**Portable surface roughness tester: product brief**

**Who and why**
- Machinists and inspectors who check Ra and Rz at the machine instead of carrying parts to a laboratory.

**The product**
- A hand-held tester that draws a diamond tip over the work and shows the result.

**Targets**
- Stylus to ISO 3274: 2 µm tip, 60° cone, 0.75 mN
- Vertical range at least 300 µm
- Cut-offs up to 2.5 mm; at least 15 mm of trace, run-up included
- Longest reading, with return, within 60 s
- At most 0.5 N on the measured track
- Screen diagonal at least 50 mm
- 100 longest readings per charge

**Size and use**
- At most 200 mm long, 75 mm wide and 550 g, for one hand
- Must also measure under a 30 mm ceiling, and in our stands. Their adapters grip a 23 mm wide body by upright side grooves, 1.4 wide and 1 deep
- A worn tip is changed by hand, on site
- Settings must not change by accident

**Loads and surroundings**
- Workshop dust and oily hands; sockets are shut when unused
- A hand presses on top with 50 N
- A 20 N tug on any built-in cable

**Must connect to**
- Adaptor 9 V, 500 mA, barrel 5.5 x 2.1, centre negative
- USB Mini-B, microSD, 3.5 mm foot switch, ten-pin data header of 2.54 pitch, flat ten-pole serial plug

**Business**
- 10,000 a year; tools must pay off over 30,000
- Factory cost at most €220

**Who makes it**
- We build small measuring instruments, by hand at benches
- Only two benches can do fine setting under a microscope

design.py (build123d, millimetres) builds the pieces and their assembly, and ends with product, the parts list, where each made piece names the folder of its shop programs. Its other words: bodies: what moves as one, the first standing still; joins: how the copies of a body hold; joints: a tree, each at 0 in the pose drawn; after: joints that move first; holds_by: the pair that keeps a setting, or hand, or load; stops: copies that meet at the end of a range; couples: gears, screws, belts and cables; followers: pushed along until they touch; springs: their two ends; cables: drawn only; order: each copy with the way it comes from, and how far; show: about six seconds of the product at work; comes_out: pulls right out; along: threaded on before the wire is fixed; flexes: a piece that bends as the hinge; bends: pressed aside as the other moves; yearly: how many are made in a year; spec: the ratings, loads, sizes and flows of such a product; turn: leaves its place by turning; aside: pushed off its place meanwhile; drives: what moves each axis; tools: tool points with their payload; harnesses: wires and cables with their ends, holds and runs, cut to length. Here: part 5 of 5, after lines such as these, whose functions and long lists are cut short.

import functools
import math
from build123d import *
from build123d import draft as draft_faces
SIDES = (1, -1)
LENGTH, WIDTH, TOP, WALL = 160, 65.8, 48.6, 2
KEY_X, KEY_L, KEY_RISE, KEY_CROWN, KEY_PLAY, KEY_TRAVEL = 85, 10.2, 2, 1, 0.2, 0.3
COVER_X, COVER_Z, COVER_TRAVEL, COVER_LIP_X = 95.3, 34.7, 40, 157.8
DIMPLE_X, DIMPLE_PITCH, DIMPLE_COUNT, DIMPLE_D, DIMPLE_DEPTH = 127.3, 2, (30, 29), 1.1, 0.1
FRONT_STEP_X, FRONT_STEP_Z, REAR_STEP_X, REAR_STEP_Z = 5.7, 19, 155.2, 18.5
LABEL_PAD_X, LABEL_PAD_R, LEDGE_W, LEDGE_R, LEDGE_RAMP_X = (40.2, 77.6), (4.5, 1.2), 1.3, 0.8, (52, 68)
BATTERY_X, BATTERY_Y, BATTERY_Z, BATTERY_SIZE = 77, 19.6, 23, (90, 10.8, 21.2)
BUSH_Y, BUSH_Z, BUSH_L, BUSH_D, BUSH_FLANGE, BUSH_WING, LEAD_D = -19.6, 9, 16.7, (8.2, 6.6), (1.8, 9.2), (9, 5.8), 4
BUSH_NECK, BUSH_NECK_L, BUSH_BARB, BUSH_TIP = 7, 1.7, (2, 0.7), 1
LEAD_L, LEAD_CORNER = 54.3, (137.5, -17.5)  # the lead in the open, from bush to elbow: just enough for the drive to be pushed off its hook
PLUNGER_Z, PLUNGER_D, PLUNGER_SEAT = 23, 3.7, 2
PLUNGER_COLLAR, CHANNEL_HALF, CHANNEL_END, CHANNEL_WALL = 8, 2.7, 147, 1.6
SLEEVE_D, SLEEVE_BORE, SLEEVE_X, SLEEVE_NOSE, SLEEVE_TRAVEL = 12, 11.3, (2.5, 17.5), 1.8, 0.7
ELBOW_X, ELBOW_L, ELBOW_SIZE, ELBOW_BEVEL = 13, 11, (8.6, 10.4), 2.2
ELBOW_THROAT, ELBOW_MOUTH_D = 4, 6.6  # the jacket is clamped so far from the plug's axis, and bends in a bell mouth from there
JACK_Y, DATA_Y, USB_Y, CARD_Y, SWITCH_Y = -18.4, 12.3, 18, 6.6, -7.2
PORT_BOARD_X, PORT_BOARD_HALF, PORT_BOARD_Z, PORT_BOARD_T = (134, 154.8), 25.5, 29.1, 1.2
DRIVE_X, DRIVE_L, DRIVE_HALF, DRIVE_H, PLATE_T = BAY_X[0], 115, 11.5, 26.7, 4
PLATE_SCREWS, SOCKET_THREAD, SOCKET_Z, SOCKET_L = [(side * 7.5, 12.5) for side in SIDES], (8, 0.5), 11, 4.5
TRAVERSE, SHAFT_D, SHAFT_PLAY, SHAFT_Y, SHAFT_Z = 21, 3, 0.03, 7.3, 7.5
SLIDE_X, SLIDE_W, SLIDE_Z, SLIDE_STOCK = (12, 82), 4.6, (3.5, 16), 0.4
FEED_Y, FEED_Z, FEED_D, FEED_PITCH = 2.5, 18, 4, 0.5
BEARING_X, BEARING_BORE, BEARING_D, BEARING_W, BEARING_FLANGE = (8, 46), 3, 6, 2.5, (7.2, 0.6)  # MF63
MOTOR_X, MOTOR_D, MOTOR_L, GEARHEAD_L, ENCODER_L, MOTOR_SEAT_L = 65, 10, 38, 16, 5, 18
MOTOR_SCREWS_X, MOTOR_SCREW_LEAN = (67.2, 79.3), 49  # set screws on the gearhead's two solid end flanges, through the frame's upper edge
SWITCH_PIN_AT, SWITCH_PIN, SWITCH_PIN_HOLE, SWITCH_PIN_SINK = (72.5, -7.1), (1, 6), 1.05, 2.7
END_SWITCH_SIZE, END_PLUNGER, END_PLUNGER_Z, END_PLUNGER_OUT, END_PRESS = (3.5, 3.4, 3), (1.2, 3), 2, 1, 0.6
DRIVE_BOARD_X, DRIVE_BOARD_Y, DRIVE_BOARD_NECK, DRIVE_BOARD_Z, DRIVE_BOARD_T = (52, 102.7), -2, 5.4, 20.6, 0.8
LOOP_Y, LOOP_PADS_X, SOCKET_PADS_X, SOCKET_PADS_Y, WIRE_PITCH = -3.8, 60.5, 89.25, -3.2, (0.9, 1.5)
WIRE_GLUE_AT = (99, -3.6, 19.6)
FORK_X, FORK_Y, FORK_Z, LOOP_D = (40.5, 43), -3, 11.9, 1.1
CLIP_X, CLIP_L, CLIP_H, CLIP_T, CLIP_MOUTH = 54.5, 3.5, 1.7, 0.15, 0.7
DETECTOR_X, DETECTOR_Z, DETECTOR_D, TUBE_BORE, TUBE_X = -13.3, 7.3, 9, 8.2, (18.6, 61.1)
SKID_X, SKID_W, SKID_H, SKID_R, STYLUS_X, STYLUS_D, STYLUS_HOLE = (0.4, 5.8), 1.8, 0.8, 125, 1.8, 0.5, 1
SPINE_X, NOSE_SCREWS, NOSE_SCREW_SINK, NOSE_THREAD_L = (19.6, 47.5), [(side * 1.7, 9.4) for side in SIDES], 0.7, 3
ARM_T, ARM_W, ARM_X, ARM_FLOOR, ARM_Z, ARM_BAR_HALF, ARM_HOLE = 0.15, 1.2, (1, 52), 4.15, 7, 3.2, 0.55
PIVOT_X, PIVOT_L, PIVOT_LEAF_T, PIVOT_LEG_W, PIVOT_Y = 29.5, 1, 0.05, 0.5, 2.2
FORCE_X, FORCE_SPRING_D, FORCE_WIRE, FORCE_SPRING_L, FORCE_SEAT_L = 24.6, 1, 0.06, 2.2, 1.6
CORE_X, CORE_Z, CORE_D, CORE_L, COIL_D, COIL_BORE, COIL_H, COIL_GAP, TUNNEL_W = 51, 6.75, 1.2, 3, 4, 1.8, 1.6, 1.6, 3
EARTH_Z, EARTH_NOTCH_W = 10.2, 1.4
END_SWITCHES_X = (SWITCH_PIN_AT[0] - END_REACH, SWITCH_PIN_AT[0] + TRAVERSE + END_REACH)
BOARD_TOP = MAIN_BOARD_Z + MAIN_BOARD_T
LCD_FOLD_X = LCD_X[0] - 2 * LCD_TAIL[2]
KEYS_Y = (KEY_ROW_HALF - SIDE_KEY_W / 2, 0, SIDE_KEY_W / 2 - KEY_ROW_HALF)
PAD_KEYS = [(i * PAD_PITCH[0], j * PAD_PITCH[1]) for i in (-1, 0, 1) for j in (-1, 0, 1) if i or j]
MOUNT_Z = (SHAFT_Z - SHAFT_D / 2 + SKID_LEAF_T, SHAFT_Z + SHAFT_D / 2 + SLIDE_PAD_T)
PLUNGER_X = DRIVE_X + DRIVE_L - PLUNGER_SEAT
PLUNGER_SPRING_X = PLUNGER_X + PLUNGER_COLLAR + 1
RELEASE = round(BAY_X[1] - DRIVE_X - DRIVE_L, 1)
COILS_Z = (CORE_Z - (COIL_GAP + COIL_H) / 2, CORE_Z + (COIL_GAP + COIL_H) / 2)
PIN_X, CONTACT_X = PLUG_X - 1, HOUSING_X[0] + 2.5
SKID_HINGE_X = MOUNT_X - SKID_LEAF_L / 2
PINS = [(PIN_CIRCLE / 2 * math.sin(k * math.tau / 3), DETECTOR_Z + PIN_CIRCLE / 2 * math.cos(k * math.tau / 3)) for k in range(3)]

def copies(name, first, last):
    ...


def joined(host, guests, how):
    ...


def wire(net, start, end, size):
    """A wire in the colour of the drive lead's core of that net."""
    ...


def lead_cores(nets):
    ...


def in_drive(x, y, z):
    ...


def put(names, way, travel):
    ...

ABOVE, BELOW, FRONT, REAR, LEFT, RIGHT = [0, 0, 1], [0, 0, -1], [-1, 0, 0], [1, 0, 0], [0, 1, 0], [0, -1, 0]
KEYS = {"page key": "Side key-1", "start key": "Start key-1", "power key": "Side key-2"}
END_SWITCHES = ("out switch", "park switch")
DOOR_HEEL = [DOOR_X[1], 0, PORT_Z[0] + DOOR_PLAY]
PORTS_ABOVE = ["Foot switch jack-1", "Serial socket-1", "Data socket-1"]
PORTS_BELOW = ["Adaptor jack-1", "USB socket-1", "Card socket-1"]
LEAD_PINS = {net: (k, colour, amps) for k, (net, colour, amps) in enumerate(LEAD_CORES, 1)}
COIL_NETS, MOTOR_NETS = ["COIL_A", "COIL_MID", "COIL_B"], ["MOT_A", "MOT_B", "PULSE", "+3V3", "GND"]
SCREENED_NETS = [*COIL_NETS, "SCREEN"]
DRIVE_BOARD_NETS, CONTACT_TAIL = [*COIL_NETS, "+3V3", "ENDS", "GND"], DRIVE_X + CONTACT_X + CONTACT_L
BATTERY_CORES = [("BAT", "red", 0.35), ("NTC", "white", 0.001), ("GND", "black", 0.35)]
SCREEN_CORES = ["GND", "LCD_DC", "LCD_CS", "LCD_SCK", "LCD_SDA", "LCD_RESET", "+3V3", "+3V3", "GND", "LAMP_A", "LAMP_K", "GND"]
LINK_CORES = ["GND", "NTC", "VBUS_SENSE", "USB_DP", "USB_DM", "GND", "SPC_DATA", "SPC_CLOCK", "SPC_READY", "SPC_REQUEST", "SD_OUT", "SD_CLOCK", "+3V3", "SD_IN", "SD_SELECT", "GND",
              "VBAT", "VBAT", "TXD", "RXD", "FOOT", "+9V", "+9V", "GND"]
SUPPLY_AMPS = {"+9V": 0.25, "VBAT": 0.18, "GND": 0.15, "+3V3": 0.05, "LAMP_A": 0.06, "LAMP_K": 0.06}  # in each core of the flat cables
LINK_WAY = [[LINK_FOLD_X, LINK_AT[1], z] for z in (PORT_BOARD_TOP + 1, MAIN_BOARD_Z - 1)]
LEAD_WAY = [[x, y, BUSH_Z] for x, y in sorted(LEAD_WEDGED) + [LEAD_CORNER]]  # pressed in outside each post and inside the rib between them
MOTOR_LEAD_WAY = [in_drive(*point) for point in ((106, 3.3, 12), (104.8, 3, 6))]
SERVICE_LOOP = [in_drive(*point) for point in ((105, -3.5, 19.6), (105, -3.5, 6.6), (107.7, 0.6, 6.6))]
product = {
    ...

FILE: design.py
    "bodies": {
        "display unit": ["Base-1"],
        "cover": ["Cover-1"],
        **{name: [cap, f"Key switch button-{k}"] for k, (name, cap) in enumerate(KEYS.items(), 1)},
        "door": ["Port door-1", "Door gasket-1", "Jack cap-1"],
        "switch knob": ["Battery switch knob-1"],
        "plunger": ["Plunger-1"],
        "drive unit": ["Drive frame-1", "Drive case-1", "Front plate-1", "Rear plate-1", *copies("Plate screw", 1, 4), "Drive socket-1", "Socket nut-1", "Lead plug-1", "Main shaft-1",
                       "Sub shaft-1", *copies("Shaft screw", 1, 3), *copies("Bearing outer ring", 1, 2), "Gear motor-1", "Lifting plate-1", *copies("Long bolt", 3, 4),
                       "Drive board-1", "Wire clip-1", *copies("End switch", 1, 2), *copies("Short bolt", 3, 4), "Socket board-1", *copies("Motor screw", 1, 2), *copies("Case bolt", 1, 2)],
        "plug sleeve": ["Lead plug sleeve-1"],
        **{name: [f"End switch plunger-{k}"] for k, name in enumerate(END_SWITCHES, 1)},
        "feed screw": ["Feed screw-1", *copies("Bearing inner ring", 1, 2), "Bearing nut-1", "Coupling-1", *copies("Hub screw", 1, 2), "Gear motor shaft-1"],
        "slide": ["Slide-1", "Feed nut-1", "Link rod-1", "Switch pin-1", "Support plate-1", "Pad leaf-1", "Slide pad-1", "Skid leaf-1", *copies("Long bolt", 1, 2), *copies("Short bolt", 1, 2)],
        "detector": ["Detector housing-1", *copies("Socket contact", 1, 3), *copies("Tail screw", 1, 2), "Detector frame-1", "Detector tube-1", "Nose-1", *copies("Nose screw", 1, 2), "Nosepiece-1",
                     "Skid-1", "Pivot leaf-1", "Pivot clamp-1", *copies("Pivot screw", 1, 2), "Force spring-1", "Force screw-1", "Bobbin-1", *copies("Coil", 1, 2), "Detector plug-1", *copies("Contact pin", 1, 3)],
        "stylus arm": ["Stylus arm-1", "Stylus-1", "Core-1", "Arm clamp-1", *copies("Arm screw", 1, 2)],
    },
    "joins": [
        *joined("Upper shell-1", ["Window-1", "Strip-1"], "glue"),
        *joined("Upper shell-1", ["Front insert-1", "Rear insert-1"], "press"),  # knurled, and set with heat
        ["Window mask-1", "Window-1", "glue"],
        ["Screen foam-1", "Screen bezel-1", "glue"],
        *joined("Main board-1", ["Screen-1", "Battery pad-1"], "glue"),  # by their adhesive tape
        *joined("Main board-1", copies("Key switch", 1, 3), "solder"),
        *joined("Port board-1", [*PORTS_ABOVE, *PORTS_BELOW, "Battery switch-1"], "solder"),
        ["Label-1", "Base-1", "glue"],
        ["Lead bush-1", "Base-1", "snap"],
        ["Dock spring-1", "Base-1", "stake"],  # its four tabs are folded over
        ["Plunger cap-1", "Base-1", "weld"],  # ultrasonic, and drawn as welded, without its energy ridge
        ["Door gasket-1", "Port door-1", "overmould"],
        ["Jack cap-1", "Port door-1", "snap"],
        *joined("Keypad-1", copies("Contact pill", 1, len(PAD_KEYS)), "overmould"),
        ["Lead plug-1", "Drive socket-1", "press"],  # it latches, and its sleeve frees it
        *joined("Drive frame-1", [*copies("Bearing outer ring", 1, 2), "Sub shaft-1"], "glue"),  # retaining compound, which squeezes no ring
        ["Socket board-1", "Drive socket-1", "solder"],
        *joined("Drive board-1", [*copies("End switch", 1, 2), "Wire clip-1"], "solder"),
        ["Link rod-1", "Slide-1", "press"],
        ["Switch pin-1", "Slide-1", "glue"],
        ["Slide pad-1", "Pad leaf-1", "glue"],
        *joined("Detector housing-1", copies("Socket contact", 1, 3), "glue"),
        *joined("Detector plug-1", copies("Contact pin", 1, 3), "overmould"),
        *[[f"Contact pin-{k}", f"Socket contact-{k}", "press"] for k in (1, 2, 3)],  # sprung contacts: the detector pulls out of its housing by hand
        *joined("Detector tube-1", ["Detector frame-1", "Bobbin-1", "Detector plug-1"], "glue"),
        *joined("Bobbin-1", ["Detector frame-1", "Detector plug-1", *copies("Coil", 1, 2)], "glue"),
        *joined("Nosepiece-1", ["Nose-1", "Skid-1"], "glue"),
        *joined("Stylus arm-1", ["Stylus-1", "Core-1"], "glue"),
        # Thread-locker, on the threads that turn, are shaken or hold a setting
        *joined("Coupling-1", copies("Hub screw", 1, 2), "glue"),
        *joined("Drive frame-1", [*copies("Shaft screw", 1, 3), *copies("Motor screw", 1, 2)], "glue"),
        ["Bearing nut-1", "Feed screw-1", "glue"],
        ["Socket nut-1", "Drive socket-1", "glue"],
        ["Force screw-1", "Detector frame-1", "glue"],
    ],
    "joints": [
        # Pushed back past HOOK_CATCH, the drive drops off the hook and is taken out downward
        {"name": "release", "type": "slide", "on": "display unit", "moves": "drive unit", "at": [DRIVE_X, 0, FRONT_STEP_Z], "axis": REAR, "range": [0, RELEASE]},
        {"name": "plunger", "type": "slide", "on": "display unit", "moves": "plunger", "at": [PLUNGER_X, 0, PLUNGER_Z], "axis": REAR, "range": [0, RELEASE]},
        {"name": "traverse", "type": "slide", "on": "drive unit", "moves": "slide", "at": [DRIVE_X + SLIDE_X[0], -SHAFT_Y, SHAFT_Z], "axis": REAR, "range": [0, TRAVERSE]},
        {"name": "feed screw", "type": "hinge", "on": "drive unit", "moves": "feed screw", "at": [DRIVE_X + BEARING_X[1], FEED_Y, FEED_Z], "axis": REAR},
        *[{"name": name, "type": "slide", "on": "drive unit", "moves": name, "at": [DRIVE_X + x, SWITCH_PIN_AT[1], DRIVE_BOARD_Z - END_PLUNGER_Z], "axis": REAR, "range": [start, start + END_PLUNGER_OUT],
           "holds_by": [f"End switch-{k}", f"End switch plunger-{k}"]} for k, (name, x, start) in enumerate(zip(END_SWITCHES, END_SWITCHES_X, (END_PRESS - END_PLUNGER_OUT, 0)), 1)],
        {"name": "plug sleeve", "type": "slide", "on": "drive unit", "moves": "plug sleeve", "at": [DRIVE_X + DRIVE_L + ELBOW_X, 0, SOCKET_Z], "axis": REAR, "range": [0, SLEEVE_TRAVEL],
         "holds_by": ["Lead plug-1", "Lead plug sleeve-1"]},
        # Off the work, the detector sinks about 0.4 degrees further
        {"name": "skid", "type": "hinge", "on": "slide", "moves": "detector", "at": [DRIVE_X + SKID_HINGE_X, 0, MOUNT_Z[0]], "axis": LEFT, "range": [0, 1.5], "flexes": "Skid leaf-1"},
        {"name": "stylus", "type": "hinge", "on": "detector", "moves": "stylus arm", "at": [DETECTOR_X + PIVOT_X, 0, ARM_Z], "axis": LEFT,
         "range": [-0.42, 0.34], "flexes": "Pivot leaf-1", "holds_by": "load"},  # -200 to +160 um at the tip
        {"name": "cover", "type": "slide", "on": "display unit", "moves": "cover", "at": [COVER_X, 0, COVER_Z], "axis": REAR, "range": [0, COVER_TRAVEL], "holds_by": ["Cover spring-1", "Cover-1"]},
        *[{"name": name, "type": "slide", "on": "display unit", "moves": name, "at": [KEY_X, y, TOP], "axis": BELOW, "range": [0, KEY_TRAVEL], "holds_by": [f"Key switch-{k}", f"Key switch button-{k}"]}
          for k, (name, y) in enumerate(zip(KEYS, KEYS_Y), 1)],
        {"name": "door", "type": "turn-slide", "on": "display unit", "moves": "door", "at": DOOR_HEEL, "axis": [0.6, 0, 0.8], "about": LEFT, "range": {"turn": [0, 30], "slide": [0, 20]},
         "after": {"door.turn": 30}, "comes_out": True, "holds_by": ["Door gasket-1", "Base-1"]},  # it tips out on its two tabs and is lifted off
        {"name": "battery switch", "type": "slide", "on": "display unit", "moves": "switch knob", "at": [PORT_BOARD_X[1], SWITCH_Y, PORT_BOARD_Z], "axis": RIGHT,
         "range": [0, 2], "holds_by": ["Battery switch-1", "Battery switch knob-1"]},
    ],
    "stops": [
        {"joint": "traverse", "at": 0, "between": ["Slide-1", "Drive frame-1"]},
        {"joint": "traverse", "at": TRAVERSE, "between": ["Slide-1", "Drive frame-1"]},
        {"joint": "cover", "at": 0, "between": ["Cover-1", "Upper shell-1"]},
        {"joint": "cover", "at": COVER_TRAVEL, "between": ["Cover-1", "Stop screw-1"]},
        {"joint": "release", "at": 0, "between": ["Front plate-1", "Base-1"]},
        {"joint": "release", "at": RELEASE, "between": ["Rear plate-1", "Base-1"]},
    ],
    "couples": [{"follows": "feed screw", "drive": "traverse", "ratio": -360 / FEED_PITCH, "between": ["Feed screw-1", "Feed nut-1"]}],
    "followers": [
        {"joint": "skid", "between": ["Detector housing-1", "Lifting plate-1"], "toward": -1},
        {"joint": "plunger", "between": ["Plunger-1", "Rear plate-1"], "toward": -1},
        *[{"joint": name, "between": [f"End switch plunger-{k}", "Switch pin-1"], "toward": way} for k, (name, way) in enumerate(zip(END_SWITCHES, SIDES), 1)],
    ],
    "bends": [["Cover spring-1", "Cover-1"], ["Dock spring-1", "Drive case-1"], ["Door gasket-1", "Base-1"]],

    "springs": [
        {"copy": "Plunger spring-1", "from": ["plunger", [PLUNGER_SPRING_X, 0, PLUNGER_Z]], "to": ["display unit", [CHANNEL_END, 0, PLUNGER_Z]]},
        {"copy": "Force spring-1", "from": ["stylus arm", [DETECTOR_X + FORCE_X, 0, ARM_Z]], "to": ["detector", [DETECTOR_X + FORCE_X, 0, ARM_Z + FORCE_SPRING_L]]},
    ],
    # 15 mNm on the 0.5 lead at 15% efficiency gives 28 N; 120 rpm gives 1 mm/s; the screw locks itself.
    # The encoder gives a pulse every 0.5 / 64 / 12 = 0.65 um: the controller holds the speed by them, and takes a sample at each edge
    "drives": [{"joint": "traverse", "by": ["Gear motor-1", "Gear motor shaft-1"], "rated": 20, "peak": 28, "speed": 1, "brake": False}],
    "tools": [{"on": "Stylus-1", "at": [DETECTOR_X + STYLUS_X, 0, 0], "payload_kg": 0}],
    # Supplies: the adaptor's 9 V 0.5 A, centre negative, passes fuse and diode on the port board, and on the main board charges the 4.8 V battery
    # and is stepped down to 6 V; that or the battery feeds the motor bridge and the 3.3 V regulator for logic and screen,
    # which the power key starts and the controller holds on. The drive lead carries the motor (4.5 V 0.1 A, smoothed behind
    # an H-bridge), its encoder (3.3 V 5 mA), the two end switches (3.3 V 0.2 mA, summed on one controller input) and, under a screen
    # of their own inside its jacket, the two coils (6 kHz, 3 mA each, a balanced pair about their earthed junction).
    "harnesses": [
        {"name": "Drive lead", "after": "Lead bush-1",  # the jacket is extruded tight on its cores, and the bush is moulded onto it
         "ends": {"board": {"board": "Main board-1", "ref": "J2", "fitted_in_place": True},
                  "jacket": {"by": "strip", "at": [LABEL_PAD_X[1] - 8, BUSH_Y, BUSH_Z], "along": REAR},
                  "plug": {"on": "Drive socket-1", "drawn": "Lead plug-1", "by": "push-pull 10", "at": [DRIVE_X + DRIVE_L + ELBOW_X, -ELBOW_THROAT, SOCKET_Z], "out": RIGHT}},
         "holds": {"bush": {"by": "Lead bush-1", "at": [LABEL_PAD_X[1] + BUSH_L - BUSH_TIP, BUSH_Y, BUSH_Z], "along": REAR}},
         "runs": [["board", 85, [22, -19, 24], [40, -20, 17], "jacket"], ["jacket", 23.7, "bush"],
                  ["bush", BUSH_TIP + LEAD_L + ELBOW_L - ELBOW_THROAT, *LEAD_WAY, "plug"]],  # its ends lie hidden in the bush's tip and the elbow's bell mouth
         "wires": [wire(net, f"board.{k}", f"jacket.{k}", "AWG30 flex") for net, (k, *_) in LEAD_PINS.items() if net not in SCREENED_NETS],
         "cables": [{"kind": "3x0.05 screened flexible signal cable, PFA cores", "d": 1.6, "from": "board", "to": "jacket", "cores": lead_cores(SCREENED_NETS)},
                    {"kind": "9x0.05 flexible PUR cable, three cores screened", "d": LEAD_D, "from": "jacket", "to": "plug", "cores": lead_cores(LEAD_PINS)}]},
        {"name": "Drive wiring", "after": "@drive board",  # its slack lets the rear plate stand 14 mm off for plugging, and then folds into the frame's rear arch
         "ends": {"board": {"board": "Drive board-1", "ref": "J2", "out": [1, 0, -0.5]}, "socket": {"board": "Socket board-1", "ref": "J2", "after": "@rear plate"}},
         "holds": {"glue": {"by": "glue", "on": "Drive board-1", "at": in_drive(*WIRE_GLUE_AT), "along": REAR}},
         "runs": [["board", 10, "glue"], {"via": ["glue", 28, *SERVICE_LOOP, "socket"], "dressed": True}],
         "wires": [wire(net, f"board.{k}", f"socket.{k}", "AWG32 PTFE") for k, net in enumerate(DRIVE_BOARD_NETS, 1)]},
        {"name": "Motor leads", "after": "@rear plate",  # soldered on the bench, one to a pad, before motor and plate go onto the frame
         "ends": {"motor": {"on": "Gear motor-1", "by": "lead", "at": in_drive(MOTOR_X + MOTOR_L, FEED_Y, FEED_Z - 3), "out": REAR, "row": LEFT, "pitch": 0.7},
                  "socket": {"board": "Socket board-1", "ref": "J3", "out": FRONT}},
         "runs": [{"via": ["motor", 16, *MOTOR_LEAD_WAY, "socket"], "dressed": True}],
         "wires": [wire(net, f"motor.{k}", f"socket.{k}", "AWG32 PTFE") for k, net in enumerate(MOTOR_NETS, 1)]},
        {"name": "Detector loop", "after": "@carriage",  # soldered and clipped on top of the drive board, through the frame's window
         "ends": {"contacts": {"on": "Detector housing-1", "by": "solder", "at": [CONTACT_TAIL, 0, DETECTOR_Z], "out": REAR, "after": "Socket contact-3",
                               "pins": {str(k): [CONTACT_TAIL, y, z] for k, (y, z) in enumerate(PINS, 1)}},
                  "board": {"board": "Drive board-1", "ref": "J1", "out": [-1, 0, 0.3]}},
         "holds": {"fork": {"by": "Detector housing-1", "at": [DRIVE_X + sum(FORK_X) / 2, FORK_Y, FORK_Z], "along": FRONT},
                   "clip": {"by": "Wire clip-1", "at": [DRIVE_X + CLIP_X, LOOP_Y, DRIVE_BOARD_Z + DRIVE_BOARD_T + CLIP_T + LOOP_D / 2], "along": REAR}},
         "runs": [["contacts", 12.5, "fork", 30.5, [DRIVE_X + 36, -3.5, 17], "clip", 5.5, "board"]],
         "wires": [wire(net, f"contacts.{k}", f"board.{k}", "AWG36 flex") for k, net in enumerate(COIL_NETS, 1)]},
        {"name": "Coil leads", "after": "@plug",
         "ends": {**{name: {"on": f"Coil-{k}", "by": "lead", "at": [DETECTOR_X + CORE_X + COIL_D / 2, 0, z], "out": REAR, "row": LEFT, "pitch": 0.6}
                     for k, (name, z) in enumerate(zip(("lower", "upper"), COILS_Z), 1)},
                  "earth": {"on": "Detector frame-1", "by": "weld", "at": [DETECTOR_X + SPINE_X[1], 0, EARTH_Z], "out": REAR},
                  "pins": {"on": "Detector plug-1", "by": "solder", "at": [DETECTOR_X + PIN_X, 0, DETECTOR_Z], "out": FRONT,
                           "pins": {str(k): [DETECTOR_X + PIN_X, y, z] for k, (y, z) in enumerate(PINS, 1)}}},
         "runs": [["lower", 5, "pins"], ["upper", 4.2, "pins"], ["earth", 11, "pins"]],
         "wires": [[net, start, f"pins.{COIL_NETS.index(net) + 1}", "AWG40 enamel", 0.005]
                   for net, start in (("COIL_A", "upper.1"), ("COIL_MID", "upper.2"), ("COIL_MID", "lower.2"), ("COIL_MID", "earth.1"), ("COIL_B", "lower.1"))]},
        {"name": "Battery lead", "after": "@ports",
         "ends": {"pack": {"on": "Battery-1", "by": "lead", "at": [BATTERY_X + BATTERY_SIZE[0] / 2, BATTERY_Y, BATTERY_Z], "out": REAR, "row": LEFT, "pitch": 1.5},
                  "board": {"board": "Port board-1", "ref": "J2"}},
         "runs": [["pack", 28, "board"]],
         "wires": [[net, f"pack.{k}", f"board.{k}", f"AWG28 {colour}", amps] for k, (net, colour, amps) in enumerate(BATTERY_CORES, 1)]},
        {"name": "Board link", "after": "Port panel-1",
         "ends": {end: {"board": board, "ref": "J1", "keyed": "one flat cable, alike at both ends: it works either way round"} for end, board in (("ports", "Port board-1"), ("main", "Main board-1"))},
         "runs": [{"via": ["ports", 70, *LINK_WAY, "main"], "dressed": True}],
         "cables": [{"kind": "FFC 24-way 0.5 pitch", "from": "ports", "to": "main",
                     "cores": [[net, str(k), str(len(LINK_CORES) + 1 - k), "white", SUPPLY_AMPS.get(net, 0.005)] for k, net in enumerate(LINK_CORES, 1)]}]},
        {"name": "Screen tail", "after": "Screen-1",
         "ends": {"screen": {"on": "Screen-1", "by": "lead", "at": [LCD_FOLD_X, 0, BOARD_TOP], "out": BELOW, "row": LEFT, "pitch": 0.5},
                  "board": {"board": "Main board-1", "ref": "J3"}},
         "runs": [["screen", 15, "board"]],
         "cables": [{"kind": "FFC 12-way 0.5 pitch", "from": "screen", "to": "board",
                     "cores": [[net, str(k), str(k), "amber", SUPPLY_AMPS.get(net, 0.005)] for k, net in enumerate(SCREEN_CORES, 1)]}]},
    ],
    "order": [
        {"group": "detector", "steps": [
            {"put": ["Detector frame-1"]},
            {"group": "arm", "steps": [{"put": ["Stylus arm-1"]}, put("Pivot leaf-1", ABOVE, 5), put("Arm clamp-1", ABOVE, 5), put(copies("Arm screw", 1, 2), BELOW, 8)]},
            put("@arm", BELOW, 10),
            put("Bobbin-1", REAR, 12),
            put("Nose-1", FRONT, 25),
            put(copies("Nose screw", 1, 2), FRONT, 25),
            put("Pivot clamp-1", LEFT, 10),  # a feeler between the two clamps lines up their edges, and sets the leaf's free length
            put(copies("Pivot screw", 1, 2), BELOW, 10),  # tightened while gauge pins in the places of stylus and core centre the arm on neck and bobbin
            put("Stylus-1", BELOW, 8),  # bonded in the open, with the arm's end on an anvil
            put("Nosepiece-1", FRONT, 10),
            put("Skid-1", BELOW, 5),  # centred on the stylus by a sleeve
            put("Core-1", ABOVE, 10),  # bonded midway between the coils' seats by a depth gauge, while skid and stylus stand on a flat
            put("Coil-1", BELOW, 8),
            put("Coil-2", ABOVE, 8),
            put("Force spring-1", ABOVE, 8),
            put("Force screw-1", ABOVE, 8),
            {"group": "plug", "steps": [{"put": ["Detector plug-1"]}, put(copies("Contact pin", 1, 3), FRONT, 12)]},  # the pins are moulded in
            put("@plug", REAR, 10),
            put("Detector tube-1", REAR, 55),
        ]},
        {"group": "carriage", "steps": [
            {"put": ["Slide-1"]},
            put("Switch pin-1", ABOVE, 10),
            put("Link rod-1", RIGHT, 12),
            put("Feed nut-1", LEFT, 10),
            put("Pad leaf-1", ABOVE, 15),
            put(copies("Short bolt", 1, 2), ABOVE, 15),
            put("Slide pad-1", BELOW, 10),
            {"group": "housing", "steps": [
                {"put": ["Detector housing-1"]},
                put(copies("Socket contact", 1, 3), FRONT, 15),
                put("Skid leaf-1", BELOW, 10),
                put(copies("Tail screw", 1, 2), BELOW, 10),
            ]},
            put("@housing", LEFT, 15),
            put("Support plate-1", BELOW, 10),
            put(copies("Long bolt", 1, 2), BELOW, 10),
        ]},
        {"group": "drive", "steps": [
            {"put": ["Drive frame-1"]},
            {"group": "drive board", "steps": [{"put": ["Drive board-1"]}, *[put([f"End switch-{k}", f"End switch plunger-{k}"], BELOW, 8) for k in (1, 2)], put("Wire clip-1", ABOVE, 5)]},
            put("@drive board", BELOW, 25),
            put(copies("Short bolt", 3, 4), BELOW, 25),
            put("Lifting plate-1", BELOW, 10),
            put(copies("Long bolt", 3, 4), BELOW, 10),
            put("@carriage", BELOW, 25),
            put(["Main shaft-1", "Sub shaft-1"], REAR, 110),
            put(copies("Shaft screw", 1, 3), BELOW, 10),
            put(["Bearing outer ring-2", "Bearing inner ring-2"], REAR, 70),
            put("Feed screw-1", FRONT, 55),
            put(["Bearing outer ring-1", "Bearing inner ring-1"], FRONT, 10),
            put("Bearing nut-1", FRONT, 10),
            put("Coupling-1", REAR, 70),
            {"group": "rear plate", "steps": [{"put": ["Rear plate-1"]}, put("Drive socket-1", REAR, 12), put("Socket nut-1", FRONT, 10), put("Socket board-1", FRONT, 10)]},
            put(["Gear motor-1", "Gear motor shaft-1", "@rear plate"], REAR, 60),  # the motor's leads already join the two
            put(copies("Plate screw", 3, 4), REAR, 12),
            put(copies("Motor screw", 1, 2), [0, math.sin(math.radians(MOTOR_SCREW_LEAN)), math.cos(math.radians(MOTOR_SCREW_LEAN))], 10),
            put(copies("Hub screw", 1, 2), ABOVE, 10),
            put("Drive case-1", FRONT, 115),
            put(copies("Case bolt", 1, 2), ABOVE, 10),
            put("Front plate-1", FRONT, 10),
            put(copies("Plate screw", 1, 2), FRONT, 12),
            put("@detector", FRONT, 50),
            put(["Lead plug-1", "Lead plug sleeve-1"], REAR, 10),
        ]},
        {"group": "top", "steps": [
            {"put": ["Upper shell-1"]},
            put(["Front insert-1", "Rear insert-1"], BELOW, 30),
            put("Window-1", ABOVE, 10),
            put("Window mask-1", ABOVE, 10),
            put("Strip-1", ABOVE, 10),
            put("Cover spring-1", ABOVE, 10),
            put("Detent screw-1", ABOVE, 10),
            put(list(KEYS.values()), BELOW, 45),
            {"group": "keypad", "steps": [{"put": ["Keypad-1"]}, put(copies("Contact pill", 1, len(PAD_KEYS)), BELOW, 5)]},  # the pills are moulded in
            put("@keypad", BELOW, 40),
            put("Screen bezel-1", BELOW, 40),
            put("Screen foam-1", BELOW, 40),
            {"group": "main board", "steps": [
                {"put": ["Main board-1"]},
                *[put([f"Key switch-{k}", f"Key switch button-{k}"], ABOVE, 8) for k in (1, 2, 3)],
                put("Screen-1", ABOVE, 8),
                put("Battery pad-1", BELOW, 8),
            ]},
            put("@main board", BELOW, 40),
            put(copies("Board screw", 1, 6), BELOW, 35),
            put("Cover-1", REAR, 70),
            put(copies("Stop screw", 1, 2), BELOW, 20),
        ]},
        {"put": ["Base-1"]},
        put("Dock spring-1", BELOW, 30),
        {"put": ["Plunger-1"], "path": [[5.6, 0, 0], [0, 0, 15]]},
        put("Plunger spring-1", ABOVE, 15),
        put("Plunger cap-1", ABOVE, 15),
        {"put": ["Lead bush-1"], "path": [[4.2, 0, 0], [0, 0, -20]]},
        put("Battery-1", ABOVE, 30),
        {"group": "ports", "steps": [
            {"put": ["Port board-1"]},
            put(PORTS_ABOVE, ABOVE, 10),
            put(PORTS_BELOW, BELOW, 10),
            put(["Battery switch-1", "Battery switch knob-1"], BELOW, 15),
        ]},
        put("@ports", ABOVE, 20),
        put(copies("Board screw", 7, 8), ABOVE, 20),
        put("Port panel-1", REAR, 10),
        put("@top", ABOVE, 45),
        put("Dock hook-1", BELOW, 25),
        put("Hook washer-1", BELOW, 25),
        put(["Front case screw-1", "Rear case screw-1"], BELOW, 40),
        put("Label-1", BELOW, 5),
        {"put": ["@drive"], "path": [[1.6, 0, 0], [0, 0, -30]], "aside": {"Plunger-1": [3.8, 0, 0]}},  # by hand it goes onto the plunger aslant, and is swung up
        {"group": "door", "steps": [{"put": ["Port door-1"]}, put("Door gasket-1", FRONT, 5), put("Jack cap-1", REAR, 8)]},  # the gasket is moulded on
        {**put("@door", [0.7, 0, 0.7], 30), "turn": {"at": DOOR_HEEL, "axis": LEFT, "angle": 45}},
    ],
    "show": [
        {"move": {"power key": KEY_TRAVEL}, "seconds": 0.2},
        {"move": {"power key": 0}, "seconds": 0.2},
        {"move": {"cover": COVER_TRAVEL}, "seconds": 0.8},
        {"move": {"start key": KEY_TRAVEL}, "seconds": 0.2},
        {"move": {"start key": 0}, "seconds": 0.2},
        *[{"move": {"traverse": 4 * k, "stylus": 0.3 * (k % 2)}, "seconds": 0.5, "steady": True} for k in range(1, 5)],
        {"move": {"traverse": TRAVERSE}, "seconds": 0.7},
        {"move": {"traverse": 0}, "seconds": 1.2},
        {"move": {"page key": KEY_TRAVEL}, "seconds": 0.2},
        {"move": {"page key": 0}, "seconds": 0.2},
        {"move": {"cover": 0}, "seconds": 0.7},
        {"move": {"door.turn": 30}, "seconds": 0.4},
        {"move": {"door.slide": 20}, "seconds": 0.4},
        {"move": {"door.slide": 0}, "seconds": 0.3},
        {"move": {"door.turn": 0}, "seconds": 0.3},
    ],
    "spec": {
        "size": [LENGTH - DETECTOR_X, WIDTH, None],
        "grams": 500,  # display unit, drive and detector together, with the battery
        "volts": 9,
        "watts": 4.5,
        "mates": [["Adaptor jack-1", "barrel 5.5 x 2.1"], ["USB socket-1", "USB Mini-B"], ["Data socket-1", "IDC 2x5"], ["Foot switch jack-1", "phone jack 3.5"], ["Card socket-1", "microSD"]],
        "loads": [{"on": "Cover-1", "newtons": 50, "way": BELOW, "at": [DIMPLE_X, 0, TOP]},  # a hand that holds the tester down
                  {"on": "Lead bush-1", "newtons": 20, "way": REAR, "at": [LABEL_PAD_X[1] + BUSH_L, BUSH_Y, BUSH_Z]}],  # a tug on the lead
        "work": [{"drive": "traverse", "by": "motor", "out": "traverse", "travel": TRAVERSE, "newtons": 2, "rated": 20}],
    },
}
